**Six-axis motion simulator platform with racing cockpit**

**Who and why**
- For home racers and small simulation centres who want to feel acceleration, slides and kerbs.
- It includes the cockpit and powered tensioning of the shoulder belts.

**Volume and cost**
- 150 a year.
- Build cost aim: €8,000 without the drive cabinet.

**Motion, at full payload**
- Payload 500 kg, cockpit included.
- Surge and sway ±110 mm, heave 130 mm, each in full at the same time as the others; at least 200 mm/s.
- Surge and sway hold 1 m/s² continuously.
- Yaw ±4°, pitch ±8°, roll ±15°.
- Each shoulder belt: 150 N of pull, 50 mm of take-up.

**Cockpit loads**
- 1,000 N on the brake pedal; 300 N pull on the steering wheel.

**Size and mass**
- Parked: at most 1.35 m wide, 2.1 m long and 1.6 m high.
- At most 280 kg without the cabinet.
- Stands on a flat floor, not anchored.

**Must fit**
- Bucket seat with M8 side mounts, 284 mm apart lengthwise and 404 mm across.
- Four-point harness with 2-inch webbing.
- Separate drive cabinet with 3 m leads, unplugged for transport.
- 220 V single-phase supply; 4.8 kW installed for the motion axes.

**Safety and environment**
- Stop control at the driver's right hand; it cuts motion and belt pull.
- On loss of power the cockpit settles to its lowest position by itself.
- Every metal frame is bonded to earth.
- Dry indoor rooms with household dust. Only the strapped-in driver is within reach during use.

The designer's answer:

**What the targets ask for**

The payload weighs 500 × 9.81 = 4,905 N. With about 100 kg of moving frame, 1 m/s² in surge needs 600 N plus friction. Sway moves one frame more, so I allow 650 N. Surge, sway and heave must each keep their full travel together, and the parked machine must stay under 1.6 m.

**Stacked layers instead of six legs**

A hexapod is the obvious alternative. An in-line servo actuator with 220 mm of stroke is about 630 mm long when closed. At 45° it takes 445 mm under the cockpit. The cockpit and seat need 1,196 mm, so the total is 1,641 mm, which is too high. Flatter legs would fit, but six motions would then share one set of strokes.

I stack the motions. A floor frame stands still, a middle frame sways and yaws on it, and an upper frame surges on that. Four vertical lifts carry the cockpit. The cockpit's underside parks at 204 mm and the seat's top at about 1,400 mm. Three lifts would each carry 1,635 N at rest, which leaves little of a 1,960 N rating for an off-centre driver. Four carry 1,226 N each.

The lifts stand outside the side beams, because each is 550 mm long from foot to motor top. Feet and rails are both 690 mm apart, with the castors 4 mm further out on each side. The weight therefore runs almost straight down to the floor.

**Sway and yaw from two actuators**

Two crosswise rams push the middle frame at its front and rear ends, 748 mm from the centre. Together they give sway; against each other they give yaw. Their lines of force pass 777 mm from the centre, so yaw has 2 × 785 × 0.777 = 1,220 N m. A central drive would need a gearbox of that torque and a separate sway actuator.

A slewing ring could carry the weight, but the cost aim favours four bought 2-inch castors on 2 mm steel running plates. The centre then only guides: a 20 mm pin in a flange bearing, on two ball-bushing blocks that run on 25 mm shafts. The blocks have 125.5 mm each way before they meet rubber.

The castors roll sideways and don't swivel, so they skid in yaw. At 650 kg and an assumed friction of 0.3 this takes 6,380 × 0.3 × 0.349 = 668 N m, a little over half the yaw torque. I chose that for the low height and price; the wear of wheels and plates is still to be tested.

**Surge on profile rails**

Two size 25 rails carry six carriages. A third ram hangs under the upper frame's crossmember. Its 785 N rating covers the 600 N needed. Rubber strips and the carriages' own wipers help to keep dust out.

**Seven actuators, one spindle**

All seven use a 16 × 5 rolled ball screw, a paired angular-contact bearing and a jaw coupling. At 3,000 rpm the 5 mm lead gives 250 mm/s. The lifts' 750 W motors give 2.39 N m, so 2π × 0.9 × 2.39 / 0.005 = 2,700 N. I rate them at 1,960 N, and the rest covers friction; for peaks the drives allow 2,940 N. The rams' 600 W motors could give 2,160 N continuously and are set to 785 N, peaks included.

Each ram pushes on a ball eye and takes no side load to speak of, so a short phenolic slider is enough. The lifts are legs. At full stroke the foot is 191 mm beyond the bush, and the piston's guide strip is 96 mm behind it. Should the surge ram's setting fail, its motor's 2,160 N would put 2,160 × 287 / 96 = 6.5 kN on the bush, or 6.5 MPa over 50 × 20 mm. The rod is 50 mm outside, and near the bush its thread opens it to 42 mm inside; there it sees 2,160 × 191 / 6,090 = 68 MPa. The 785 N of sway that this lift may carry at the same moment raises both by a factor of 1.06. Each lift bracket therefore holds its barrel at both ends.

**Feet that may spread**

The rods are parallel and fixed to the cockpit. When it leans, the feet must move apart: 690 / cos 12.3° is 16 mm more than 690, and full pitch takes 12 mm. Four fixed ball joints would bind.

The front left foot is centred in its cup by an acetal ring. The rear left one slides lengthwise in a shoe. The right ones slide freely. Apart from friction, all surge force thus goes through one leg, while sway is shared by the two left ones.

**Frames and cockpit at 150 a year**

This volume doesn't pay for castings. Floor frame and cockpit are sawn slotted aluminium profiles, which also keep the mass down. Brackets are laser-cut and bent steel. The middle and upper side members are special extrusions, since a year needs about 400 m and 320 m of them, and each combines the seat of the rail or of its carriages with edge walls and screw ports. Of the parts made to drawing, only the cable comb is moulded: twelve per machine make 1,800 a year. Blocks, caps, cups and pistons are turned from bar.

The pedal deck is held by 15 mm aluminium plates. The steering plate is 10 mm aluminium with bent cheeks, on two 120 × 40 mm uprights. A 300 N pull at 1,000 mm height puts 300 × 0.716 / 2 = 107 N m on each upright's plate, or 270 N on each of its four beam screws.

**Belts**

Each shoulder strap runs over a roller to a 40 mm drum with a 24 V geared motor. 4.5 N m at 20.75 mm gives 217 N, and about 200 N after the roller's friction. A turn of 160° winds in 58 mm. A bearing carries the drum's free end.

**Cables, stop and earth**

The lift and surge motors' cables hang in free loops between cockpit and floor, held by combs and guided by two floor trays. A cable chain would cost more and need its own room. All leads to the cabinet end at 19 keyed sockets on the rear face, so the cabinet unplugs. The stop drops the contactor for the drives and for the belts' 24 V. So does the switch on the fence's gate, which is wired in series with it in the cabinet. Earth leads reach the base, middle frame, upper frame, cockpit and both side beams. The fence has one of its own from the cabinet, and earth straps join its panels and gate.

**Assembly and service**

The floor frame comes first, then the cross slide, connector plate, trays and crosswise rams, while their screws are open to reach. The two sliding frames are lowered into the pivot bearing as one unit, and the ram eyes are bolted on. The finished cockpit goes into the cups last. Once its leads are freed and it is off again, a lift leaves its bracket sideways after eight block screws and three in its cap. The lifts must be set 950 mm apart lengthwise, +2/−3 mm, or the rear shoe runs out of track.

**Check against the brief**

- Payload: missed at the castors, met by the lifts when level, for a load centred on the four feet, 4 × 1,960 = 7,840 N against about 5,340 N with the lifts' own weight. At full roll the lower two carry 5,340 × 473 / 690 / 2 = 1,830 N each, too near 1,960 N while the weight's height of 600 mm is assumed; it must be worked out. Full roll at full surge puts 544 × 473 / 690 × 600 / 950 = 236 kg on one castor, and its quarter of the 106 kg allowed for the frames takes it past its 250 kg rating, so a full load needs smaller motions there. Castors of a higher rating, worked out for jolts and 15° of roll, must replace these.
- Surge and sway: met, ±125 mm against ±110. Heave: met, 150 mm against 130. All are available together, at 250 mm/s against 200.
- Continuous 1 m/s²: met by calculation; surge reaches 785 / 600 = 1.3 m/s² and sway 1,570 / 650 = 2.4 m/s² before friction.
- Yaw: met, ±5° against ±4°. It takes up to 68 mm of ram travel, which leaves about 56 mm for sway.
- Pitch: met, ±9° from mid-heave against ±8°.
- Roll: missed, ±12.3°. 15° needs lifts 560 mm apart, but the cockpit alone is 580 mm wide. At 690 mm they need 690 × tan 15° = 185 mm of stroke, and their side load, the cups' width and the tilt of the feet's ball joints must be worked out anew.
- Belts: take-up met, 58 mm against 50. The pull is about 200 N behind the seat by calculation, for 150 N at the shoulder; what friction in the seat's slots and over the shoulders leaves of it is to be tested.
- Pedal and wheel loads: to be tested. The wheel loads the four screws between each upright and its plate most, 107 / (4 × 0.057) = 470 N each; what their slot nuts hold without slipping must be worked out.
- Size: met without the fence, 1,200 × about 1,830 × about 1,400 mm parked against 1,350 × 2,100 × 1,600. The fence takes 2.5 × 3.2 m and is 2 m high, so with it all three are missed. Whether the limits on size and mass count it is an open question to the buyer; if so, another kind of guard is needed.
- Standing unanchored: grip on the floor is to be tested. The sway motors' 2 × 2,160 = 4,320 N would need a friction of 0.59 even under 750 kg, twice what I assume for the castors. No ram therefore gets more than 785 N, and the controller lowers this in step with the weight on the lifts. It finds that weight before each ride, in a slow rise and fall, and takes off what a falling heave removes. Sway and surge together then push with √(1,570² + 785²) = 1,755 N. Under the full payload and about 170 kg of base, frames and lifts this needs a friction of 1,755 / (670 × 9.81) = 0.27. One limit for a 50 kg driver, (250 + 50) × 9.81 × 0.3 / √5 = 395 N a ram, wouldn't cover the castors' skid in yaw at full load, 668 / (2 × 0.777) = 430 N a ram. As to tipping, at full roll a weight assumed 600 mm above the feet still lies 345 − 600 × sin 12.3° = 217 mm inside the outer ones. The sway rams' 1,570 N on 600 kg takes 1,570 / 5,886 × 600 = 160 mm of that; what a fast roll adds is to be tested. At a stop the shorted motors brake without the drives' limit; whether the machine then slides is to be tested too.
- Mass: met without the fence on the 250 kg estimate against 280, to be weighed. With the fence it's missed: 2 × (2.5 + 3.2) × 2 = 23 m² of steel mesh and posts weigh more than the 30 kg left; whether they count hangs on the same answer.
- Motion power: met, 4 × 750 + 3 × 600 = 4,800 W at 220 V, the 4.8 kW asked for.
- Seat, harness and cabinet interfaces: met, with M8 screws 2 × 142 = 284 mm and 2 × 202 = 404 mm apart, 73 mm seat slots for the 51 mm webbing and 19 sockets for the cabinet's leads.
- Stop and earth: provided; function to be tested.
- Settling without power: the lifts have no brakes and their screws run back; sink speed to be tested.
- Dust: to be tested.
- Cost: not costed, so the €8,000 aim isn't shown until the parts are priced, and the fence adds to it. Standard profiles, bent sheet, castors and the shared spindle serve it.

One weak spot stays open: side load drags the surge-carrying lift by about 0.4 kN at the ram's rated force. Its 2,700 − 1,960 = 740 N for friction covers that, but the wear of its bush must be worked out before release. Another must go. Only weight holds the feet in their cups, so each needs a keeper that lets it slide but not lift, and a ball joint secured against that pull. Full roll brings the rod's end to within 2 mm of the foot, so the joint must first be made taller.

The frames pass each other unguarded, which is why nobody but the driver may be within reach. A fence that comes with the machine ensures that; like the cabinet, it stands apart. The cockpit sweeps about 0.75 m to each side of the centre, 1.0 m to the front and 1.2 m to the rear. With half a metre left all round, the fence measures 2.5 × 3.2 m inside. It is 2 m high, too high to lean over, and its 40 mm mesh lets no arm through. Opening the gate stops the machine, and shutting it doesn't start it again: the contactor holds itself in, and once dropped it needs the start button on the cabinet. Someone outside the fence therefore starts each ride.

**Loose feet and short roll**

The model below has neither the feet's keepers nor the stronger castors nor the longer lifts. Fence and cabinet stand apart and aren't in it either. Nobody may ride it before feet and castors are put right and the fence stands; the short roll holds up the lifts, their brackets, the feet, the cups and the choice of castors.

design.py (build123d, millimetres) builds the pieces and their assembly, and ends with product, the parts list, where each made piece names the folder of its shop programs. Its other words: bodies: what moves as one, the first standing still; joins: how the copies of a body hold; joints: a tree, each at 0 in the pose drawn; loops: pins that close a linkage; couples: gears, screws, belts and cables; cables: drawn only; order: each copy with the way it comes from, and how far; show: about six seconds of the product at work; slings: cloth or cord fast to two bodies; carries: the load of its use; yearly: how many are made in a year; spec: the ratings, loads, sizes and flows of such a product; drives: what moves each axis; tools: tool points with their payload. Part 1 of 5:

FILE: design.py
"""Six-axis motion simulator: sway and yaw frame, surge frame, four lift actuators, cockpit and belt tensioner.

The driver looks toward -Y, and +X is the driver's left. "Ram" is the 250 mm actuator that drives sway, yaw and surge.
"""
import math
from collections import defaultdict, namedtuple
from functools import cache
from itertools import groupby
from types import SimpleNamespace

from build123d import *


X, Y, Z = Vector(1, 0, 0), Vector(0, 1, 0), Vector(0, 0, 1)
SIDES = (1, -1)
HALF_TURNS = (Rot(0, 0, 0), Rot(0, 0, 180))
FROM_ZERO = (Align.CENTER, Align.CENTER, Align.MIN)
TO_ZERO = (Align.CENTER, Align.CENTER, Align.MAX)


def corners(a, b):
    return [(s * a, t * b) for s in SIDES for t in SIDES]


# Metric threads and screw heads
PITCH = {3: 0.5, 4: 0.7, 5: 0.8, 6: 1, 8: 1.25, 10: 1.5, 16: 2}
TAP_DRILL = {3: 2.5, 4: 3.3, 5: 4.2, 6: 5, 8: 6.8, 10: 8.5, 16: 14}
CLEAR = {3: 3.4, 4: 4.5, 5: 5.5, 6: 6.6, 8: 9, 10: 11, 16: 16.5}
CAP_HEAD = {3: (5.5, 2.5), 4: (7, 3), 5: (8.5, 4), 6: (10, 5), 8: (13, 6), 10: (16, 8)}  # diameter, key
BUTTON_HEAD = {5: (9.5, 2.75, 3), 6: (10.5, 3.3, 4), 8: (14, 4.4, 5)}  # diameter, height, key
SUNK_HEAD = {6: (13.44, 4), 8: (17.92, 5)}  # diameter, key
HEX_NUT = {8: (13, 6.8), 16: (24, 14.8)}  # across flats, height
THIN_NUT = {12: (18, 6), 16: (24, 8)}
CLINCH_D, CLINCH_H, CLINCH_SHANK, CLINCH_SHANK_L = 8.7, 2, 6.4, 0.9  # self-clinching nut M5
FINE, RELIEF, UNDERCUT = 1.5, 3, 2.4  # pitch of the actuators' large threads; width of their reliefs, and how much these take off the diameter
M6_SEAT, PLATE_R = 10.5, 6  # counterbore for a cap screw's head, corners of small plates
WASHER, LOCK_WASHER, WIDE_WASHER = (20, 10.5, 2), (12.7, 8.1, 2), (18, 6.4, 1.6)  # ISO 7089 M10, DIN 7980 M8 and ISO 7093 M6: outside, bore, thickness
EYE_BOLT_L, EYE_BOLT_THREAD = 75, 38  # DIN 931 M16, a pitch proud of its nut
BENT_PLAY, SAWN_PLAY = 0.4, 0.6  # room in a bent U, and between sawn ends

# Slotted profile, series 40, slot 8
GRID, SLOT_W, SLOT_LIP, SLOT_DEPTH, PROFILE_R, CORE_TAP = 40, 8.2, 4.3, 13, 3, 22
SLOT = [(5.1, 0), (SLOT_W / 2, 1), (SLOT_W / 2, SLOT_LIP), (10.5, SLOT_LIP), (10.5, 7.5), (5, SLOT_DEPTH)]  # half width, depth
WEB_VOID = [(13, 4), (7.2, 10.3), (7.2, GRID / 2 - SLOT_LIP)]  # a quarter of the hollow between two cores
CORNER_VOID, CORNER_VOID_AT = 5, 15.2
SUNK_D, KEY_D, END_CAP_T = 14, 7, 4  # counterbore for a head on the slot's floor, hole for the key
HOLE_CAP_D, THREAD_CAP_D = 16, 10  # heads of the plastic caps
CAP_GRIP = 0.08
ANCHOR = (30, 20, 2.5)  # plate under an end screw's head, which spreads its pull over the slot's lips
EARTH_SPOT = (12, 0.3)  # each earth point is tapped M4 in the land between two slots, spot-faced, and masked when the profile is anodised
HALF = GRID / 2

# Base
BASE_X, BASE_Y, BASE_W = 520, 760, 2 * GRID  # inner corner, width of the outer members
PLATE_T, PLATE_W, PLATE_L = 2, 400, 710
BASE_TOP = PLATE_T + GRID
BASE_Z = PLATE_T + HALF
BAY_X, BAY_Y = 190, 130
CROSS_Y, SHORT_X = BAY_Y + HALF, BAY_X + HALF
CORNER_SEAT, CORNER_BORE = 6, 15
PLATE_WAVE = [(0, 710, 0), (0, 630, 90), (100, 520, 90), (-34, 355, 125), (110, 195, 100), (10, 75, 80), (10, 0, 0)]  # inner edge: x, y, radius
PLATE_SCREWS = [(60, 20), (230, 20), (340, 110), (340, 335), (340, 560), (230, 650), (60, 650)]
PLATE_HOLE = 10.8
COMB_L, COMB_H, COMB_T, COMB_PITCH, COMB_SLOTS, COMB_D, COMB_GAP, COMB_SCREW, COMB_SEAT = 116, 14, 12, 11, 8, 6.8, 5.5, 52, 4  # the slots pinch the cables
COMB_Z, DRAFT, FRONT_COMB_X, CROSS_COMB_X = 7, 0.6, (73, -53), 228
KEEPER_T = 3  # a bar that shuts the mouths of each hanging comb

# Cross slide and bearing of the pivot, in the base's central bay
SHAFT_D, SHAFT_Y, SHAFT_Z, SHAFT_SEAT = 25, 84, 37, 10
HOLDER_T, HOLDER_H, HOLDER_SCREWS = 15, 24.5, (-50, 0, 50)
CARRIER_W, CARRIER_L, CARRIER_T, CARRIER_Z, CARRIER_BORE = 100, 244, 8, 3, 40
BUSHING_W, BUSHING_L, BUSHING_H, BUSHING_HOLES = 76, 67, 51.5, corners(25, 27)  # SC25UU
BUMPER_D, BUMPER_L = 36, 16
FLANGE_W, FLANGE_T, FLANGE_HOLES, SPACER_T = 86, 12, corners(32, 32), 18  # UCF204
CARRIER_TOP = CARRIER_Z + CARRIER_T

PANEL_ENDS, PANEL_T, PANEL_FOOT, PANEL_TOP, PANEL_SCREWS = (-232, 358), 4, 6, 68, (-190, 60, 310)
PORT_Z, EARTH_PORT_Z, SOCKET_D, SOCKET_BORE = 54, 58, 16, 18
# From the driver's left: five ports beyond the ram's swivel, five up to the comb, four behind it, and the rest up to just short of the clevis bolt's path
PORTS = (
    "Power", "Encoder", "Earth", "Encoder", "Power", "Encoder", "Power", "Encoder", "Power", "Signal", "Supply",
    "Earth", "Power", "Encoder", "Supply", "Signal", "Encoder", "Power", "Power", "Encoder", "Stop", "Earth")
PORT_PITCH, COMB_PORTS, OUTER_PORTS = 23, (65, 39, 13), (346, 324, 309, 294, 272)
PORT_X = [
    *OUTER_PORTS, *[COMB_PORTS[0] + PORT_PITCH * k for k in range(4, 0, -1)], *COMB_PORTS, *[-x for x in COMB_PORTS[::-1]],
    *[-COMB_PORTS[0] - PORT_PITCH * k for k in range(1, 7)], PANEL_ENDS[0] + 11]
LUG_D, LUG_T, LUG_WASHER, LUG_REACH, LUG_BARREL = 8, 2, 1, 8, (5, 14)  # angled ring terminal M4 on its toothed washer
BASE_EARTH_X = 260

# A tray lies under each rolling loop of cables. Its wall keeps them from the wheels, and its comb holds their lower end
TRAY_X, TRAY_OUT, TRAY_FRONT, TRAY_COMB_Y, TRAY_WALL_END, TRAY_H, TRAY_SCREWS = 118, 184, 320, 590, 602, 34, (-35, 35)

# Ranges, in millimetres and degrees
SWAY, YAW, SURGE, HEAVE, ROLL, PITCHING, BELT_TURN = 125, 5, 125, 150, 12.5, 9, 160
SPREAD_X = 17  # room for the feet to move apart: full roll takes 16.1

# Middle frame
TRACK, FRAME_X, MIDDLE_Y, MIDDLE_Z = 345, 392.5, 680, 81
EDGE_OUT, EDGE_IN = FRAME_X - TRACK, -40  # the custom profiles' edges, from the rail's middle
SLAB_T, LEDGE_W, LEDGE_H, WALL_T, OUTER_WALL_H, INNER_WALL_H = 14, 3.5, 2, 14.5, 41, 21.5
SIDE_GROOVE = (8, 8, 23.5)  # depth, width, height
MIDDLE_PORTS = [(40.5, 11.5), (40.5, 35), (-32, 11.5)]  # screw ports
STRIP_ROOT, STRIP_LIP, MIDDLE_STRIP_U, UPPER_STRIP_U = (4, 3), (2, 6), -33, 40
RAIL_W, RAIL_H, RAIL_L, RAIL_PITCH, RAIL_SEAT = 23, 22, 1350, 60, 9  # size 25 guide
RAIL_HOLES = [RAIL_PITCH * k for k in range(-11, 12)]
RAIL_Z = MIDDLE_Z + SLAB_T
CARRIAGE_W, CARRIAGE_L, GUIDE_H, CARRIAGE_HOLES, CARRIAGE_Y = 48, 84, 40, corners(17.5, 17.5), (-390, 0, 390)
CASTOR_U, CASTOR_Y, CASTOR_H, CASTOR_HOLES, WHEEL_D, WHEEL_W, WHEEL_DISH = 4, 475, 79, corners(24, 30), 50, 32, (38, 22, 2)
STEEL_T, STEEL_R = 4, 4  # bent brackets: thickness, inner radius
MEMBER_H, MEMBER_T, MEMBER_Z, MEMBER_FLANGE = 58, 5, 107, (26, 42)  # the flanges widen toward the clevis; the rear member anchors the surge ram
MEMBER_GROUP, MEMBER_HOLES = 160, [(32, 22), (62, 19), (89, 15), (112, 9)]  # from a group's middle, diameter
EYE_X, EYE_Y, EYE_W, LUG_R, LUG_ROOT, SLEEVE_D, SLEEVE_BORE, SLEEVES = 359, 748, 21, 19, 8, 25, 16.2, (20.5, 6.5)
SLEEVE_PLAY, SLEEVE_LEAD_IN = 0.2, 1  # each sleeve is so much shorter than its room, until the bolt draws the lugs in
LIGHT_W, LIGHT_T, LIGHT_FROM, LIGHT_TO, CLIP_T, CLIP_LIFT = 17, 7, 122, 375, 1, 5
CLIP_X = [MEMBER_GROUP * k for k in range(-2, 3)]
TIE_W, TIE_H, TIE_T, TIE_SCREWS = 100, 19, 4, corners(24, 28)  # the member that carries the pivot pin
TIE_WINDOWS, TIE_WINDOW, TIE_HOLE = (105, 235), (90, 50, 12), 12.5
PIN_FLANGE, PIN_FLANGE_T, PIN_D, PIN_L, PIN_HOLES = 80, 8, 20, 53, corners(20, 20)
SURGE_BRACKET_W, SURGE_BRACKET_R, SURGE_BRACKET_SCREW, SURGE_EYE_Y = 72, 32, 25, 648
SURGE_GAP, MEMBER_EARTH_X, YOKE_EARTH_X = EYE_W + BENT_PLAY, 292, -150
P_CLIP_X, P_CLIP_Y, P_CLIP_REACH, P_CLIP_W, P_CLIP_TAIL = 50, 19, 9, 10, 7  # under the end member
LUG_TO_CLIP = 70

# Upper frame
UPPER_Y, UPPER_Z = 535, RAIL_Z + GUIDE_H
UPPER_TOP = UPPER_Z + SLAB_T
INNER_LEG, OUTER_LEG = (14, 26), (16.5, 6.5)  # width, depth under the slab
UPPER_PORTS = [(39, 2), (-32.5, 6), (-32.5, -19)]  # screw ports
RIBS, RIB_PITCH, RIB_GROOVE, END_CHAMFER = 6, 4, (2, 1), 2.5
BAR_FLANGE, BAR_SCREW_Y, BAR_SCREW_U, BAR_STEP_X, BAR_NOTCH = 24, 522, (-15, 20), 322, 84
YOKE_Y, YOKE_L, YOKE_W, YOKE_H, YOKE_SCREWS = 65, 760, 84, 23, corners(22, 24)
FOOT_Y, CARRIAGE_SEAT, CUP_SEAT = 475, 5.5, 6  # the seats are the depths of counterbores
CUP_D, CUP_H, CUP_BORE, CUP_DEPTH, CUP_SCREWS = 78, 35, 70, 18, corners(15, 15)
CUP_FLOOR = UPPER_TOP + CUP_H - CUP_DEPTH
# The left feet locate the cockpit, over the cups' whole depth: the front one in a ring, the rear one in a shoe that slides lengthwise.
GLIDE_T, GLIDE_SPIGOT = 2, 2  # acetal sole of each foot
SHOE_L, SHOE_W, SHOE_R, SHOE_LEAD_IN, FOOT_GRIP, GUIDE_RIM = 40, 42, 16, 1, 0.08, 2
FOOT_PLAY, SHOE_TRAVEL = 0.4, (-3, 14)  # the press fit swells ring and shoe by 0.08; full pitch takes 11.8, so the lifts are set 950 +2/-3 apart
FOOT_Z = CUP_FLOOR + GLIDE_T
FOOT_BOSS, FOOT_HEAD, FOOT_NECK, FOOT_H, FOOT_BALL, FOOT_ROOM = CUP_BORE - 2 * SPREAD_X, 66, 16.5, 20, 13, 27
SWIVEL_BORE, SWIVEL_D, SWIVEL_BALL, SWIVEL_W = 15, 30, 25, (16, 10)  # spherical plain bearing GEG15

# Actuators: along their own Z
LEAD, SCREW_D, JOURNAL_D, SCREW_END_D = 5, 16, 12, 10
BLOCK_R, PILOT_DEPTH, BEARING_SHOULDER, INNER_RING_ROOM = 3, 4, 26, 1.5  # the motors have the usual 80 and 60 mm servo flanges
BEARING_D, BEARING_W, RING_THREAD, RING_L, RING_NOSE, RING_BORE, RING_PIN = 32, 20, 36, 14, 4, 24, 14.6  # pair of 7201
NUT_D, NUT_L, NUT_FLANGE, NUT_FLANGE_T, NUT_FLATS, NUT_CIRCLE = 28, 42, 48, 10, 40, 38  # SFU1605
NUT_HOLES = corners(NUT_CIRCLE / 2 * math.sin(math.radians(45)), NUT_CIRCLE / 2 * math.cos(math.radians(45)))
NUT_PILOT_PLAY, SKIRT_BORE = 0.03, NUT_FLANGE + 1
COLLAR = (17, JOURNAL_D, 5)  # between the ball thread and the inner rings: outside, bore, length
SLIDER_T, KEYWAY_W, KEYWAY_DEPTH, KEY_PLAY, KEY_RELIEF = 14, 8, 2, 0.3, 3
SCREW_ROOM, BUFFER_D, BUFFER_L, NECK_SPIGOT, CAP_SPIGOT, ROD_THREAD_L, WIPER_T, END_WALL = 18, 28, 12, 14, 12, 16, 5, 8
ROD_UNDER, BUSH_OVER = 0.08, 0.02  # the rods are ground under size, and are f7 with their 0.02 of chrome a side; the pressed-in bushes' bores
SPIDER_BORE = 0.35  # of the coupling's diameter; both shafts end within their hubs
# The lifts are legs and take side load. The piston's skirt reaches back round the bearing and carries a guide strip, which at full stroke is
# still 96 from the bush, with the foot 191 beyond. Block and cap are pressed into the barrel's one bore, and the bracket holds both of them
LIFT = SimpleNamespace(
    name="Lift", stroke=HEAVE, out=0, mount_l=14, bush_l=20, nose=0.5, square=80, block=84, neck=84, od=75, bore=60, barrel=262, cap=17,
    mounts=[(y, z) for y in (23, -23) for z in (16, 71)], mount_d=8, motor_d=6, keyhole=(10, 17), pilot=70, circle=90, shaft=19, shaft_l=35, chamber=46,
    bearing=92, coupling_d=40, hub=25, jaws=16, clamp=(5, 12, 14.5, 4.5), slider=0, piston=28, piston_d=59.2, rod=50, rod_bore=40, rod_thread=42, rod_l=200,
    plug=4, bush=55, wiper=56, buffer=(58, 12), nut_screw=25)
BARREL_GRIP, BLOCK_SPIGOT, BEARING_BOSS, BARREL_BAND = 0.04, 8, 44, (74, 36)  # the band is turned in the same chucking as the bore
SKIRT_L, SKIRT_LIP, GUIDE_STRIP, STRIP_PLAY, GROOVE_PLAY = 47, 1.5, (9.7, 1.5), 0.15, 0.2  # the strip is split, so heat and damp don't close its play
ROD_PILOT, ROD_PILOT_PLAY = (43, 8), 0.03  # centres the rod on the piston, and takes its bending
KEY_L, KEY_FLOOR, KEY_FIT = 20, 26, 0.1  # the lift's two keys lie in pockets of the piston
# The rams take no side load: their sliders only keep the nut from turning
RAM = SimpleNamespace(
    name="Ram", stroke=2 * SURGE, out=SURGE, mount_l=13, bush_l=15, nose=3, square=62, block=70, neck=88, od=60, bore=49, barrel=344, thread=55, cap=12,
    mounts=[(y, z) for y in (16, -16) for z in (15, 55)], mount_d=6, motor_d=5, keyhole=(7, 11), pilot=50, circle=70, shaft=14, shaft_l=30,
    chamber=40, bearing=74, coupling_d=30, hub=14, jaws=14, clamp=(4, 10, 11, 3.5), slider=SLIDER_T, piston=20, piston_d=47, rod=35, rod_bore=27, rod_thread=30,
    rod_l=286, plug=12, bush=39, wiper=43, buffer=(46, 10), nut_screw=35, play=0.6)
for a in (LIFT, RAM):
    a.clamp_d, a.clamp_l, a.clamp_x, a.clamp_y = a.clamp  # the hubs' screws: size, and where their heads bear
    a.wall = a.bearing + BEARING_W + END_WALL  # the block's end, which carries the inner buffer
    a.nut = a.wall + BUFFER_L + 1  # the nut's flange with the rod drawn in
    a.rod_at = a.nut + NUT_FLANGE_T + a.slider + a.piston
    a.plug_at = a.rod_at + a.rod_l
    a.cap_at = a.neck + a.barrel
    a.coupling_at = a.bearing - RING_L - 2 - 2 * a.hub - a.jaws
    a.motor_holes = corners(a.circle / 2 * math.sin(math.radians(45)), a.circle / 2 * math.cos(math.radians(45)))
LIFT_MOTOR = SimpleNamespace(square=80, corner=18, flange=8, body=116, length=148, cap=76, band=12, rotor=44, plugs=[(38, y, -132) for y in (9, -9)])
RAM_MOTOR = SimpleNamespace(square=60, corner=16, flange=8, body=130, length=165, rotor=32, cap_screws=(25, 15), plugs=[(36, 0, z) for z in (-112, -150)])
PLUG_W, PLUG_L, PLUG_H, PLUG_CABLE, SLIT = 14, 14, 12, 7.5, 1.5
SEAM, SMALL_HEAD = 1, (4, 1.6)  # on the bought units: joints of their covers, heads of the covers' screws
WIPER_PLATE_T, WIPER_PLATE_REACH, WIPER_CIRCLE = 3, 10, 65  # the plate closes the lift bracket's lower end, and the cap is screwed to it
WIPER_NOTCH = (48, 39, 5)  # for the motor's cables, which come down along the web: width, distance from the rod's axis, corners
WIPER_SCREWS = [(WIPER_CIRCLE / 2, 0), (0, WIPER_CIRCLE / 2), (-WIPER_CIRCLE / 2, 0)]
STUD_D, STUD_L = 19, 6
EYE_REACH, EYE_HEAD, EYE_BALL, EYE_SHANK = 36, 42, 28.6, 66  # rod end POS16
PLUG_FLATS, FLATS_L = 30, 9
RAM_REACH = RAM.plug_at + RAM.plug + EYE_REACH + RAM.out - RAM.block / 2  # block's middle to eye
RAM_Z = MEMBER_Z - MEMBER_H / 2 + MEMBER_T + SLEEVES[1] + EYE_W / 2
PIVOT_Y = BASE_Y + GRID
RAM_ANGLE = math.degrees(math.asin((PIVOT_Y - EYE_Y) / RAM_REACH))
PIVOT_X = EYE_X - RAM_REACH * math.cos(math.radians(RAM_ANGLE))
SURGE_Z = UPPER_TOP - RAM.square / 2
PAD_W, PAD_R, PAD_T, PAD_SCREWS, PAD_SEAT = 75, 8, 12, corners(26, HALF), 8
# The fork swivels on a spigot of its steel pad, which takes the thrust; the screw in it only holds the cap down
THRUST_D, THRUST_T, THRUST_HUB, THRUST_WASHER = 50, 2, 20, (32, 16.2, 1.5)
SPIGOT_D, SPIGOT_PLAY, END_FLOAT, SWIVEL_CAP_T = 16, 0.05, 0.3, 6.5  # the float covers the sheet's tolerance
SPIGOT_TOP = PAD_T + THRUST_T + STEEL_T + THRUST_WASHER[2] + END_FLOAT
FORK_L, FORK_Z = 66, BASE_TOP + PAD_T + THRUST_T

# Cockpit
BEAM_IN, BEAM_FRONT, BEAM_REAR, BEAM_Z, BEAM_H = 250, -771, 571, 204, 4 * GRID
BEAM_OUT, BEAM_TOP = BEAM_IN + GRID, BEAM_Z + BEAM_H
BEAM_SLOTS = [BEAM_Z + HALF + GRID * k for k in range(4)]
LIFT_TOP = FOOT_Z + FOOT_BALL + SWIVEL_W[0] / 2 + STUD_L + LIFT.plug + LIFT.plug_at
BRACKET_H, BRACKET_TOP_W, BRACKET_FOOT_W, BRACKET_ROWS = LIFT_TOP - BEAM_Z, 96, 62, 9
JOIST_Y = (-340, 20, BEAM_REAR - HALF)
JOIST_EARTHS, BEAM_EARTH_Y = [(120, 1), (170, 1), (-170, 1), (YOKE_EARTH_X + GRID, -1)], 110  # x and face: from the base, to each beam, to the upper frame
UPRIGHT_Y, UPRIGHT_TOP, SHIM_T = -330, 981, 10
UPRIGHT_PLATE_L, UPRIGHT_BOLTS, UPRIGHT_SCREWS = 200, corners(80, 60), corners(GRID, GRID)
UPRIGHT_X = BEAM_OUT + SHIM_T + HALF
DASH_T, DASH_R, DASH_TILT, DASH_Y, DASH_Z = 10, 15, 6.5, -218, 1000  # the round opening's middle, on the driver's side
DASH_CROWN, DASH_SHOULDER, DASH_FOOT, DASH_ARCH, DASH_HOLE = (52, 74), -12, -88, 16, 116
DASH_WINDOW = [(92, 34, 8), (146, 16, 8), (206, -54, 8), (120, -50, 8)]
DASH_CHEEK = [(-152, -42, 4), (-152, -122, 4), (-44, -122, 12)]
DASH_SCREWS = [(UPRIGHT_Y, 895), (UPRIGHT_Y + GRID, 930)]
DECK_Z, DECK_PLATE_T, DECK_FRONT_Y, DECK_REAR_Y = 394, 15, -664, -440
DECK_PLATE = [(-744, 414, 0), (-744, 374, 0), (-610, 364, 0), (-570, 324, 10), (-390, 324, 10), (-390, 396, 0), (-400, 414, 0)]
DECK_SCREWS, DECK_BOLTS = (DECK_FRONT_Y - 60, DECK_FRONT_Y + 60, DECK_REAR_Y - HALF, DECK_REAR_Y + HALF), (-550, -420)
ARM_Z, ARM_END, POST_FOOT = 562, 160, BEAM_TOP - 2 * GRID
ARM_START, POST_Y = UPRIGHT_Y + 1.5 * GRID, ARM_END - HALF
SHIFTER_Y, SHIFTER_W, SHIFTER_PIVOT, SHIFTER_TOP, SHIFTER_RING, SHIFTER_THROW = -67, 116, 662, 902, 55, 9
SHIFTER_SIDE = [(-70, -87, 4), (70, -87, 4), (70, 66, 8), (10, 90, 120), (-66, 86, 6)]
SHIFTER_COVER, SHIFTER_BLEND = [(-70, 76), (10, 80), (72, 56)], 3
SHIFTER_PLATE, SHIFTER_SCREWS, SHIFTER_SCREW_Z = (140, 76), (45, -45), 586
# The stop button stands on a steel shelf behind the side arm, at the driver's right hand, and 30 proud of the arm
STOP_BOX, STOP_Y, STOP_Z, STOP_SCREWS = (68, 68, 56), 78, 544, [(24, 24), (-24, -24)]
STOP_STEM, STOP_HEAD, STOP_TRAVEL, STOP_LEG, STOP_LEAD_HOLE = 22, 40, 4, 108, 12
SEAT_RAIL_X, SEAT_RAIL_FRONT = 210, -6
SEAT_RAIL_TOP = BEAM_TOP + GRID
SEAT_BRACKET_Y, SEAT_BRACKET_L, SEAT_BOLT, SEAT_BOLT_Z, SEAT_X = 325, 320, 142, 499, 202
SEAT_EAR, SEAT_EAR_W, SEAT_FOOT_BOLT = 24, 30, 171  # screws on slot nuts: the seat slides 115 forward and 35 back
SEAT_BRACKET = [(-20, 0), (22, 0), (22, 28), (-4, 72), (-4, 108)]  # its outer side, from the rail's top slot
TOWER_Y, TOWER_TOP, TOWER_BAR_Z, TOWER_FOOT = 840, 1162, 1104, BEAM_TOP - 2 * GRID
ARM_BOLT_Y = (BEAM_REAR + GRID, TOWER_Y - 1.5 * GRID)  # the seat rails run on over the tower's arms, and take the straps' moment
ROLLER_D, ROLLER_Y, ROLLER_Z, ROLLER_SPAN, AXLE_D = 30, TOWER_Y + 12, 1144, 95, 12
AXLE_BLOCK, AXLE_AT = (15, 40, 44), (10, ROLLER_Z - TOWER_BAR_Z - HALF)

CASE_X, CASE_D, CASE_H, CASE_T, LID_T = 275, 105, 110, 3, 2
CASE_Y = TOWER_Y + HALF
CASE_BOLTS, LID_SCREWS, LID_TAB = (GRID, 2 * GRID), [(y, 88) for y in (42, 68)], (50, 32)
DRUM_Y, DRUM_Z, DRUM_D, DRUM_FLANGE, DRUM_W, DRUM_RIM, DRUM_HUB, DRUM_HUB_D = 54, 52, 40, 54, 52, 3, 14, 26
STRAP_X, STRAP_W, STRAP_T = 106, 50, 1.5
LID_SLOT, CASE_LIP = (STRAP_W + 8, 36), 25  # width, depth from the front edge; the lip under it leaves a slit too narrow for a finger
CLAMP_BAR, CLAMP_SCREWS = (48, 11, 3), (16, -16)
GEAR_D, GEAR_L, GEAR_SHAFT, GEAR_SHAFT_L, GEAR_PILOT, GEAR_HOLES = 60, 108, 14, 36, 32, corners(17, 17)
MOUNT_X, MOUNT_T, MOUNT_W, MOUNT_H, MOUNT_FOOT, MOUNT_SCREWS = 156, 5, 70, 84, 44, [(u, v) for u in (18, 35) for v in (24, -24)]
STAY_H, DRUM_BEARING, BEARING_FLANGE, DRUM_SHOULDER = 74, (28, 15, 7), (30.2, 1.5), (18, 1)  # F6902 under each drum's free end
STRAP_TAIL = 22  # degrees of webbing beyond the clamp bar's middle
BOARD_L, BOARD_W, BOARD_T, BOARD_R, BOARD_HOLES, STANDOFF_L = 120, 76, 1.6, 3, corners(55, 33), 10
GLANDS = [(x, 70) for x in (-14, 14)]
BOARD_Y, BOARD_INLET_Y, BOARD_OUTLET_X, BRIDGE_X, GAP_PAD = 64, -20, 47, 30, 14
RESISTOR, RESISTOR_FEET, RESISTOR_PINS, RESISTOR_Z = (27, 14, 14), (18.3, 19.8, 2), 49, 38  # RH-25, on the front wall
BOARD_BRAKE = (-38, -26)  # the resistor's socket

# Cables
SERVO_CABLE, THIN_CABLE, SMALL_CABLE, EARTH_LEAD, CABLE_PITCH = 7, 4, 5, 3.5, 9  # power and encoder; lights, shifter and stop; tensioner; 2.5 mm2
UNDER_BEAM, LANE_X, LANE_Z, LOW_LANE_Z, LANE_START, U_TURN_Y = 183, 236, TOWER_FOOT - COMB_Z, 255, 300, 660  # in the cockpit
BRAKE_LEAD = 2  # 0.75 mm2, in the tensioner's case
LOOP_COMB_X, LOOP_Y = 146, 250  # the loops hang 60 clear of the surge barrel, and inside the wheels' paths
FLOOR_X, FLOOR_Z, FAN_Y, RAMP_Y = (141, 13), 6, 545, (690, 745)  # in the base
TRAY_Z, RAM_LEAD_X = STEEL_T + COMB_Z, (366, 404)
CABLE_SLEEVES = {"Earth": EARTH_LEAD, "Thin": THIN_CABLE, "Tensioner": SMALL_CABLE}  # they fill the combs' slots round the thin leads
THIN_LEADS = {1: [("Tensioner", -1), ("Earth", 6)], -1: [("Tensioner", -1), ("Thin", 0), ("Thin", 6)]}  # their ranks in the left and the right loop
LOOP_PORTS = {1: {-1: 9, 0: 8, 1: 7, 2: 6, 3: 5, 4: 4, 5: 3, 6: 2}, -1: {-1: 14, 0: 15, 1: 16, 2: 17, 4: 18, 5: 19, 6: 20}}  # the port of each rank
P_CLIPS = {"P-clip": THIN_CABLE, "Servo cable clip": SERVO_CABLE}
SOCKET_GRIPS = {"Power": SERVO_CABLE, "Encoder": SERVO_CABLE, "Supply": SMALL_CABLE, "Signal": SMALL_CABLE, "Stop": THIN_CABLE}

# Seat, from the front edge to the top. A rib: y, z of the back line; y, z of the rim; half width at the back and at the rim; wall; swell of the bolster; crown
SEAT_RIBS = [
    (60, 461, 42, 545, 208, 212, 28, 6, 0), (92, 466, 47, 630, 202, 208, 36, 14, 0), (135, 466, 90, 671, 198, 204, 36, 17, 0),
    (205, 465, 160, 687, 197, 203, 36, 17, 0), (295, 464, 235, 694, 197, 203, 36, 17, 0), (395, 464, 305, 707, 197, 203, 36, 17, 0),
    (485, 465, 345, 732, 197, 203, 36, 17, 0), (548, 482, 378, 762, 197, 203, 36, 17, 0), (562, 570, 408, 794, 198, 203, 36, 17, 0),
    (578, 665, 450, 826, 201, 205, 36, 17, 0), (596, 765, 492, 860, 205, 212, 36, 16, 0), (612, 860, 516, 905, 212, 236, 36, 12, 0),
    (624, 940, 498, 956, 220, 266, 34, 7, 0), (630, 995, 458, 998, 219, 283, 34, 4, 0), (632, 1035, 416, 1036, 212, 291, 34, 2, 0),
    (632, 1068, 394, 1075, 202, 292, 34, 2, 0), (632, 1094, 408, 1113, 190, 276, 34, 2, 0), (632, 1116, 455, 1131, 174, 236, 34, 2, 0),
    (632, 1138, 508, 1143, 156, 188, 36, 1, 0), (633, 1160, 536, 1159, 142, 156, 36, 0, 0), (634, 1183, 503, 1176, 134, 164, 40, 0, 0),
    (635, 1208, 430, 1193, 132, 194, 42, 0, 0), (636, 1232, 358, 1213, 131, 221, 42, 0, 0), (636, 1256, 333, 1260, 131, 230, 42, 0, 4),
    (636, 1280, 352, 1306, 131, 223, 42, 0, 6), (636, 1304, 420, 1318, 131, 201, 42, 0, 10), (636, 1330, 490, 1330, 130, 172, 42, 0, 12),
    (636, 1356, 545, 1348, 124, 142, 40, 0, 12), (636, 1378, 580, 1366, 104, 112, 34, 0, 10), (634, 1392, 584, 1385, 66, 68, 22, 0, 3)]
SEAT_SLOT = [(25, 1155, 6), (98, 1155, 6), (70, 1220, 10), (30, 1222, 8)]
SEAT_PADS = [(160, [(14, 496, 30), (202, 501, 8), (202, 596, 16), (14, 608, 55)]),  # half width, side view
             (156, [(198, 501, 8), (500, 500, 20), (505, 556, 12), (198, 594, 16)])]
BACK_PADS = [(122, [(500, 566, 10), (525, 566, 8), (554, 731, 8), (529, 731, 10)]), (120, [(528.5, 727, 10), (553, 727, 8), (575, 855, 8), (552, 855, 10)]),
             (104, [(551.5, 851, 10), (574, 851, 8), (595, 977, 8), (573, 977, 10)]), (106, [(573.5, 973, 10), (596, 973, 8), (599, 1140, 8), (580, 1140, 10)])]
WING_PAD_RIBS, WING_PAD = range(12, 18), (1.55, 1)  # the shoulder pads line these ribs; their face and their bed, in halves of the wall from its middle
HARNESS_X, HARNESS_W, HARNESS_FOLD, HARNESS_END, STRAP_SEAM = 56, 54, 600, 670, 40
# From its fold over the shoulder each strap runs straight to its roller, which is set square to it; it twists back on the long way down to the drum
STRAP_SPREAD = (STRAP_X - HARNESS_X) / (ROLLER_Y + ROLLER_D / 2 - HARNESS_FOLD)
ROLLER_X, ROLLER_SKEW = HARNESS_X + STRAP_SPREAD * (ROLLER_Y - HARNESS_FOLD), math.degrees(math.atan(STRAP_SPREAD))
BLOCK_AT = [s * (ROLLER_SPAN + AXLE_BLOCK[0]) / 2 for s in SIDES]  # the outer and the inner block, along the axle
BLOCK_BOLT_Y = [u * STRAP_SPREAD - (ROLLER_Y - TOWER_Y) * math.hypot(1, STRAP_SPREAD) for u in BLOCK_AT]  # from the axle to the bar's middle
BLOCK_BOLT_X = [ROLLER_X + (u + v * STRAP_SPREAD) / math.hypot(1, STRAP_SPREAD) for u, v in zip(BLOCK_AT, BLOCK_BOLT_Y)]
STRAP_Z = ROLLER_Z + ROLLER_D / 2 + 0.1
BACK = Pos(0, 550, 853) * Rot(-10.5, 0, 0)  # the harness lies on this place's XZ plane
ADJUSTER, ADJUSTER_X, ADJUSTER_Z, STRAP_END, BUCKLE_Z, BUCKLE_D, BUCKLE_T, TONGUE = (68, 8, 26), 45, -64, -152, -188, 66, 18, (22, 3, 62)
HARNESS_PATH = [(HARNESS_FOLD, STRAP_Z), (594, STRAP_Z), (578, 1142), (573, 990), *[tuple((BACK * Pos(0, 0, z)).position)[1:] for z in (0, STRAP_END)]]
HARNESS_FRONT = [
    (HARNESS_X + HARNESS_W / 2, 1170), (HARNESS_X + HARNESS_W / 2, 1100), (73, 800), (66, 745), (30, 700), (8, 706),
    (14, 745), (17, 800), (HARNESS_X - HARNESS_W / 2, 1100), (HARNESS_X - HARNESS_W / 2, 1170)]
LAP_W, LAP_PLANE = 50, Plane(BACK * Pos(0, 0, -232))
LAP_PATH = [(26, 0), (118, 0), (148, -84), (212, -84), (212, 36), (176, 78), (-176, 78), (-212, 36), (-212, -84), (-148, -84), (-118, 0), (-26, 0)]


# ---------------------------------------------------------------- features

Bore = namedtuple("Bore", "at out d depth through tap thread sink flat", defaults=(False, 0, 0, 0, False))


def clear(at, out, d, depth, sink=0):
    """A through hole from a point on the face that looks along out."""
    return Bore(Vector(at), out, d, depth, through=True, sink=sink)


def seat(at, out, d, depth):
    """A flat-bottomed counterbore."""
    return Bore(Vector(at), out, d, depth, flat=True)


def tapped(at, out, size, thread, through=False):
    depth = thread if through else thread + math.ceil(2 * PITCH[size])
    return Bore(Vector(at), out, TAP_DRILL[size], depth, through, size, thread)


def spot(at, z=Z, x=None):
    return Plane(origin=at, z_dir=z, x_dir=x).location


def drill(bores):
    """Cuts the holes into the part that is being built."""
    for (d, depth, _, tap, thread, sink, _), same in groupby(bores, key=lambda b: b[2:]):
        same = list(same)
        for across, deep in [(d, depth)] + [(tap, thread)] * bool(tap):
            with Locations(*[spot(b.at - b.out * deep / 2, b.out) for b in same]):
                Hole(across / 2, deep / 2)
        if sink:
            with Locations(*[spot(b.at, b.out) for b in same]):
                Cone(d / 2, sink / 2, (sink - d) / 2, align=TO_ZERO, mode=Mode.SUBTRACT)


def outline(points, plane=Plane.XY):
    """A polygon; a third number rounds that corner."""
    area = sum(p[0] * q[1] - q[0] * p[1] for p, q in zip(points, [*points[1:], points[0]]))
    with BuildSketch(plane) as sketch:
        Polygon(*[p[:2] for p in points[::1 if area > 0 else -1]], align=None)
        for x, y, *radius in points:
            if any(radius):
                fillet(sketch.vertices().sort_by_distance((x, y, 0))[0], radius[0])
    return sketch.sketch


def hexagon(flats, plane=Plane.XY):
    with BuildSketch(plane) as sketch:
        RegularPolygon(flats / 2, 6, major_radius=False)
    return sketch.sketch


def mirrored(points):
    """Half an outline, completed across its second axis."""
    return [*points, *[(-p[0], *p[1:]) for p in points[::-1] if p[0]]]


def beside(path, gap):
    """The path shifted to its left."""
    points = [Vector(*p) for p in path]
    lefts = [Z.cross(q - p).normalized() for p, q in zip(points, points[1:])]
    pairs = zip([lefts[0], *lefts], [*lefts, lefts[-1]])
    return [tuple(p + (m + n) * gap / (1 + m.dot(n)))[:2] for p, (m, n) in zip(points, pairs)]


def strip(path, t, r, plane):
    """The section of a sheet or strap that lies to the left of the path, bent to the inner radius r."""
    lefts = [(q[0] - p[0]) * (s[1] - q[1]) > (q[1] - p[1]) * (s[0] - q[0]) for p, q, s in zip(path, path[1:], path[2:])]
    right = [(*p, radius) for p, radius in zip(path, [0, *[r + t * left for left in lefts], 0])]
    left = [(*p, radius) for p, radius in zip(beside(path, t), [0, *[r + t * (not left) for left in lefts], 0])]
    return outline(right + left[::-1], plane)


def channel(width, legs, t, plane):
    """A bent U, its back on the plane's first axis."""
    return strip([(-width / 2, legs), (-width / 2, 0), (width / 2, 0), (width / 2, legs)], t, t, plane)


# A turned piece: (diameter, z) along the outside and the inside; reliefs and threads as (diameter, from, to)
Round = namedtuple("Round", "outside inside reliefs male female", defaults=((), (), (), ()))


def half_section(piece):
    inside = piece.inside or [(0, piece.outside[0][1]), (0, piece.outside[-1][1])]
    with BuildSketch(Plane.XZ) as sketch:
        add(outline([(d / 2, z) for d, z in [*piece.outside, *inside[::-1]]]))
        for d, z0, z1 in piece.reliefs:
            with Locations((d / 2, z0)):
                Rectangle(RELIEF, z1 - z0, align=Align.MIN, mode=Mode.SUBTRACT)
    return sketch.sketch


def ring(outer, inner, length, edge=0.0):
    """A plain ring from z = 0, its outer edges broken."""
    outside = [(outer - 2 * edge, 0), (outer, edge), (outer, length - edge), (outer - 2 * edge, length)] if edge else [(outer, 0), (outer, length)]
    return Round(outside, [(inner, 0), (inner, length)])


def core(thread):
    """The bore of a fine thread."""
    return thread - 1.6


def make_round(piece, bores=()):
    with BuildPart() as part:
        revolve(half_section(piece), Axis.Z)
        drill(bores)
    return part.part


# ---------------------------------------------------------------- slotted profiles

Bar = namedtuple("Bar", "cells length ends bores", defaults=((), ()))  # ends: the cores that are tapped, at the start and at the end


def cores(cells):
    return [GRID * (k - (cells - 1) / 2) for k in range(cells)]


def profile_section(cells):
    """40 along X by cells x 40 along Y."""
    with BuildSketch() as section:
        RectangleRounded(GRID, cells * GRID, PROFILE_R)
        faces = [Pos(s * HALF, y) * Rot(0, 0, 90 * s) for y in cores(cells) for s in SIDES] + [Pos(0, cells * HALF) * Rot(0, 0, 180), Pos(0, -cells * HALF)]
        with Locations(*faces):
            add(outline(mirrored(SLOT)), mode=Mode.SUBTRACT)
        with Locations(*[(0, y) for y in cores(cells)]):
            Circle(TAP_DRILL[8] / 2, mode=Mode.SUBTRACT)
        with Locations(*corners(CORNER_VOID_AT, (cells - 1) * HALF + CORNER_VOID_AT)):
            Rectangle(CORNER_VOID, CORNER_VOID, mode=Mode.SUBTRACT)
        for y in cores(cells)[1:]:
            with Locations((0, y - HALF)):
                add(outline(mirrored([(v, u) for u, v in WEB_VOID[::-1]][::-1] + [(v, -u) for u, v in WEB_VOID[::-1]])), mode=Mode.SUBTRACT)
    return section.sketch


def end_taps(bar):
    return [tapped((0, y, z), out, 8, CORE_TAP) for z, out, ys in zip((0, bar.length), (-Z, Z), bar.ends) for y in ys]


def sunk_bolt(at, out, size, width):
    """A bolt across a profile, its head on the slot's floor."""
    return [seat(at, out, SUNK_D, SLOT_DEPTH), clear(at, out, CLEAR[size], width)]


def earth_point(at, out):
    return [seat(at, out, *EARTH_SPOT), tapped(at, out, 4, SLOT_LIP, True)]


def make_bar(bar):
    with BuildPart() as part:
        extrude(profile_section(bar.cells), bar.length)
        drill(end_taps(bar))
        drill(sorted(bar.bores, key=lambda b: b[2:]))
    return part.part


BARS = {
    "Base side": Bar(2, 2 * BASE_Y, [cores(2)] * 2, [b for s in SIDES for b in sunk_bolt((0, GRID, BASE_Y + s * CROSS_Y), Y, 8, BASE_W)]),
    "Base end": Bar(2, 2 * BASE_X, [cores(2)] * 2, earth_point((HALF, 0, BASE_X + BASE_EARTH_X), X)),
    "Base cross": Bar(1, 2 * BASE_X, [[0]] * 2, [b for s in SIDES for b in sunk_bolt((0, HALF, BASE_X + s * SHORT_X), Y, 8, GRID)]),
    "Base short": Bar(1, 2 * BAY_Y, [[0]] * 2, [b for y in HOLDER_SCREWS for b in sunk_bolt((0, HALF, BAY_Y + y), Y, 6, GRID)]),
    **{f"{name} side beam": Bar(
        4, BEAM_REAR - BEAM_FRONT, (), [clear((HALF, v, y - BEAM_FRONT), X, KEY_D, GRID) for y in JOIST_Y for v in cores(4)[2:]]
        + earth_point((s * HALF, GRID, BEAM_EARTH_Y - BEAM_FRONT), X * s)) for s, name in zip(SIDES, ("Left", "Right"))},
    "Joist": Bar(2, 2 * BEAM_IN, [cores(2)] * 2, [b for x, s in JOIST_EARTHS for b in earth_point((s * HALF, 0, BEAM_IN + x), X * s)]),
    "Rear joist": Bar(2, 2 * BEAM_IN, [cores(2)] * 2, [clear((HALF, v, BEAM_IN + s * SEAT_RAIL_X), X, KEY_D, GRID) for s in SIDES for v in cores(2)]),
    "Upright": Bar(3, UPRIGHT_TOP - BEAM_Z, (), [clear((0, s * 1.5 * GRID, ARM_Z + v - BEAM_Z), Y * s, KEY_D, 1.5 * GRID) for s in SIDES for v in cores(2)]),
    "Front deck": Bar(4, 2 * (BEAM_IN - DECK_PLATE_T), [cores(4)[::3]] * 2),
    "Rear deck": Bar(2, 2 * (BEAM_IN - DECK_PLATE_T), [cores(2)] * 2),
    "Side arm": Bar(2, ARM_END - ARM_START, [cores(2)], [clear((0, GRID, POST_Y - ARM_START), Y, KEY_D, 2 * GRID)]),
    "Arm post": Bar(1, ARM_Z - GRID - POST_FOOT, [[], [0]], [b for z in BEAM_SLOTS[2:] for b in sunk_bolt((0, HALF, z - POST_FOOT), Y, 8, GRID)]),
    "Seat rail": Bar(
        1, TOWER_Y - HALF - SEAT_RAIL_FRONT, [[], [0]],
        [b for y in JOIST_Y[1:] + ARM_BOLT_Y for b in sunk_bolt((0, HALF, y - SEAT_RAIL_FRONT), Y, 8, GRID)]),
    "Tower arm": Bar(2, TOWER_Y - HALF - BEAM_REAR, [cores(2)] * 2),
    "Tower post": Bar(
        1, TOWER_TOP - TOWER_FOOT, (),
        [clear((0, HALF, z - TOWER_FOOT), Y, KEY_D, GRID) for z in (*BEAM_SLOTS[2:], BEAM_TOP + HALF)]
        + [clear((HALF, 0, TOWER_BAR_Z - TOWER_FOOT), X, KEY_D, GRID)]),
    "Tower bar": Bar(
        1, 2 * (SEAT_RAIL_X - HALF), [[0]] * 2, [clear((0, -HALF, SEAT_RAIL_X - HALF + s * x), -Y, CLEAR[6], GRID) for s in SIDES for x in BLOCK_BOLT_X]),
}


def make_end_cap(cells):
    with BuildPart() as part:
        with BuildSketch():
            RectangleRounded(GRID, cells * GRID, PROFILE_R)
        extrude(amount=END_CAP_T)
        with Locations(*[(0, y) for y in cores(cells)]):
            Cylinder((TAP_DRILL[8] + CAP_GRIP) / 2, 8, align=TO_ZERO)
    return part.part


def make_hole_cap(hole, head):
    return make_round(Round([(hole + CAP_GRIP, -4), (hole + CAP_GRIP, 0), (head, 0), (head, 1), (head - 3, 2)]))


def make_slot_nut(size, count=1):
    """Its origin lies on the profile's face, X along the slot."""
    with BuildPart() as part:
        extrude(outline(mirrored([(3.9, -1.5), (3.9, -SLOT_LIP), (9.5, -SLOT_LIP), (9.5, -7.5), (6.5, -10.5)]), Plane.YZ), (count - 1) * HALF + 10, both=True)
        with Locations(*[(x, 0) for x in cores(count)]):
            Hole(size / 2)
    return part.part


def make_anchor_plate():
    """X runs along the slot."""
    length, width, t = ANCHOR
    return make_flat(oblong(length, width, 2), t, [clear((0, 0, t), Z, 8.4, t)])


# ---------------------------------------------------------------- base

CORNER_BORES = [
    b for u in (HALF, HALF + GRID) for at, out in (((u, BASE_W, HALF), Y), ((BASE_W, u, HALF), X))
    for b in (seat(at, out, CORNER_BORE, BASE_W - CORNER_SEAT), clear(at, out, CLEAR[8], BASE_W))]


def make_corner():
    with BuildPart() as part:
        Cylinder(BASE_W, GRID, arc_size=90, align=Align.MIN)
        drill(CORNER_BORES)
    return part.part


def running_plate_bores(hand):
    return [clear((hand * x, y, 0), -Z, PLATE_HOLE, PLATE_T, SUNK_HEAD[6][0]) for x, y in PLATE_SCREWS]


def make_running_plate(hand=1):
    with BuildPart() as part:
        extrude(outline([(PLATE_W, 0), (PLATE_W, PLATE_L, BASE_W), *PLATE_WAVE]), PLATE_T)
        drill(running_plate_bores(1))
        if hand < 0:
            mirror(about=Plane.YZ, mode=Mode.REPLACE)
    return part.part


SHAFT_L, SHAFT_BOLT_X = 2 * BAY_X - SAWN_PLAY, BAY_X - HOLDER_T / 2
SHAFT_BORES = [b for s in SIDES for at in [(s * SHAFT_BOLT_X, 0, SHAFT_D / 2)] for b in (seat(at, Z, M6_SEAT, SHAFT_SEAT), clear(at, Z, CLEAR[6], SHAFT_D))]


def make_guide_shaft():
    with BuildPart() as part:
        Cylinder(SHAFT_D / 2, SHAFT_L, rotation=(0, 90, 0))
        drill(SHAFT_BORES)
    return part.part


SHAFT_BUMPER = ring(BUMPER_D, SHAFT_D + 0.1, BUMPER_L)
HOLDER_SIDE_BORES = [tapped((HOLDER_T, y, BASE_Z - SHAFT_Z), X, 6, HOLDER_T, True) for y in HOLDER_SCREWS]
HOLDER_SEAT_BORES = [tapped((HOLDER_T / 2, s * SHAFT_Y, -HOLDER_H), -Z, 6, HOLDER_H - SHAFT_D / 2 + 1, True) for s in SIDES]


def make_shaft_holder():
    with BuildPart() as part:
        with BuildSketch(Plane.YZ):
            Rectangle(2 * BAY_Y - SAWN_PLAY, HOLDER_H, align=(Align.CENTER, Align.MAX))
            with Locations((SHAFT_Y, 0), (-SHAFT_Y, 0)):
                Circle(SHAFT_D / 2, mode=Mode.SUBTRACT)
        extrude(amount=HOLDER_T)
        drill(HOLDER_SIDE_BORES + HOLDER_SEAT_BORES)
    return part.part


CARRIER_SCREWS = [(x, s * SHAFT_Y + y) for s in SIDES for x, y in BUSHING_HOLES]
CARRIER_BORES = (
    [clear((x, y, 0), -Z, CLEAR[8], CARRIER_T, SUNK_HEAD[8][0]) for x, y in CARRIER_SCREWS]
    + [tapped((x, y, 0), -Z, 10, CARRIER_T, True) for x, y in FLANGE_HOLES])


def make_bearing_plate():
    with BuildPart() as part:
        with BuildSketch():
            RectangleRounded(CARRIER_W, CARRIER_L, PLATE_R)
            Circle(CARRIER_BORE / 2, mode=Mode.SUBTRACT)
        extrude(amount=CARRIER_T)
        drill(CARRIER_BORES)
    return part.part


SPACER_BORES = [clear((x, y, SPACER_T), Z, CLEAR[10], SPACER_T) for x, y in FLANGE_HOLES]


def make_bearing_spacer():
    with BuildPart() as part:
        with BuildSketch():
            RectangleRounded(FLANGE_W, FLANGE_W, 10)
            Circle(CARRIER_BORE / 2, mode=Mode.SUBTRACT)
        extrude(amount=SPACER_T)
        drill(SPACER_BORES)
    return part.part


BUSHING_BORES = [tapped((x, y, 0), -Z, 8, 18) for x, y in BUSHING_HOLES]


def make_bushing_block():
    with BuildPart() as part:
        side = [(BUSHING_W / 2, 0), (BUSHING_W / 2, 12), (BUSHING_W / 2 - 2, 14), (BUSHING_W / 2 - 2, 42), (20, 42), (14, BUSHING_H)]
        extrude(outline(mirrored(side), Plane.YZ), BUSHING_L / 2, both=True)
        with Locations(spot((0, 0, SHAFT_Z - CARRIER_TOP), X)):
            Hole(SHAFT_D / 2 + 0.02)
        drill(BUSHING_BORES)
    return part.part


PIVOT_RACE = [(29, 2), (29, 10), (34, 13), (34, 17), (29, 20), (29, 26)]

PIVOT_SET_SCREW = tapped((14.5, 0, 29.5), X, 6, 5, True)


def make_flange_bearing():
    with BuildPart() as part:
        with BuildSketch():
            RectangleRounded(FLANGE_W, FLANGE_W, 11)
        extrude(amount=FLANGE_T)
        Cone(33, 29, 25.5, align=FROM_ZERO)
        revolve(half_section(Round([(29.08, 0), *[(d + 0.08, z) for d, z in PIVOT_RACE[1:]]])), Axis.Z, mode=Mode.SUBTRACT)
        drill([clear((x, y, FLANGE_T), Z, 12, FLANGE_T) for x, y in FLANGE_HOLES])
    return part.part


def make_flange_bearing_ring():
    return make_round(Round([*PIVOT_RACE[:-1], (29, 33.3)], [(PIN_D, 2), (PIN_D, 33.3)]), [PIVOT_SET_SCREW])


COMB_X = [COMB_PITCH * (k - (COMB_SLOTS - 1) / 2) for k in range(COMB_SLOTS)]
COMB_CORES = [(x + COMB_PITCH / 2, 4.5) for x in COMB_X[:-1]] + [(s * 44.8, 11.5) for s in SIDES]  # place and depth


def comb_slot(x):
    return min(COMB_X, key=lambda slot: abs(slot - x))


def comb_pins():
    """The room of the two screws."""
    with BuildPart() as part:
        with Locations(*[(s * COMB_SCREW, 0, COMB_SEAT) for s in SIDES]):
            Cone(4.4, 4.6, COMB_H, align=FROM_ZERO)
            Cone(CLEAR[5] / 2, CLEAR[5] / 2 + 0.05, COMB_SEAT, align=TO_ZERO)
    return part.part


def comb_cores():
    with BuildPart() as part:
        for x, depth in COMB_CORES:
            with BuildSketch(Pos(x, 0)) as core_plan:
                SlotOverall(COMB_T - 4, 2.2, rotation=90)
            extrude(core_plan.sketch, depth, taper=1)
    return part.part


def make_cable_comb():
    mouth = mirrored([(COMB_GAP / 2, 0), (COMB_GAP / 2, COMB_H - COMB_Z - 1), (COMB_GAP / 2 + 1, COMB_H - COMB_Z)])
    with BuildPart() as part:
        with BuildSketch(Plane.XZ):
            add(outline(mirrored([(COMB_L / 2, 0), (COMB_L / 2, COMB_H, 5)])))
            with Locations(*[(x, COMB_Z) for x in COMB_X]):
                Circle(COMB_D / 2, mode=Mode.SUBTRACT)
                add(outline(mouth), mode=Mode.SUBTRACT)
        extrude(amount=COMB_T / 2, both=True, taper=DRAFT)
        add([comb_pins(), comb_cores()], mode=Mode.SUBTRACT)
    return part.part


def make_comb_keeper():
    return make_flat(oblong(COMB_L, COMB_T, 2), KEEPER_T, [clear((s * COMB_SCREW, 0, KEEPER_T), Z, CLEAR[5], KEEPER_T) for s in SIDES])


def make_cable_sleeve(kind):
    return make_round(ring(COMB_D + CAP_GRIP, CABLE_SLEEVES[kind], COMB_T))


PORT_BORES = [
    tapped((x, EARTH_PORT_Z, PANEL_T), Z, 4, PANEL_T, True) if kind == "Earth" else Bore(
        Vector(x, PORT_Z, PANEL_T), Z, SOCKET_D - 1, PANEL_T, True, SOCKET_D, PANEL_T)
    for kind, x in zip(PORTS, PORT_X)]
PANEL_BORES = sorted(PORT_BORES, key=lambda b: b.d)


def make_connector_panel():
    with BuildPart() as part:
        extrude(outline([(x, z, PLATE_R) for x, s in zip(PANEL_ENDS, SIDES) for z in (PANEL_FOOT, PANEL_TOP)[::s]]), PANEL_T)
        drill([clear((x, BASE_Z, PANEL_T), Z, CLEAR[8], PANEL_T) for x in PANEL_SCREWS] + PANEL_BORES)
    return part.part


def make_socket(kind):
    """Cable socket, M16 x 1, with a cord grip; the cabinet's lead plugs into its open end. Each kind has its own key."""
    cable_d = SOCKET_GRIPS[kind]
    return make_round(Round(
        [(SOCKET_D, -12), (SOCKET_D, 0), (20, 0), (20, 4), (17, 4), (17, 20), (11, 26)],
        [(12, -12), (12, -3), (0, -3), (0, SOCKET_BORE), (cable_d, SOCKET_BORE), (cable_d, 26)]))


def make_earth_lug():
    with BuildPart() as part:
        Cylinder(LUG_D / 2, LUG_T, align=FROM_ZERO)
        with BuildSketch(Plane.XY.offset(LUG_WASHER)):
            SlotCenterPoint((LUG_REACH / 2, 0), (0, 0), LUG_BARREL[0] + 1)
        extrude(amount=LUG_T - LUG_WASHER)
        with Locations((LUG_REACH, 0, LUG_WASHER)):
            Cylinder(LUG_BARREL[0] / 2, LUG_BARREL[1] - LUG_WASHER, align=FROM_ZERO)
        Hole(CLEAR[4] / 2)
    return part.part


def tray_bores(hand):
    return [tapped((hand * (TRAY_X + s * COMB_SCREW), TRAY_COMB_Y, 0), -Z, 5, STEEL_T, True) for s in SIDES]
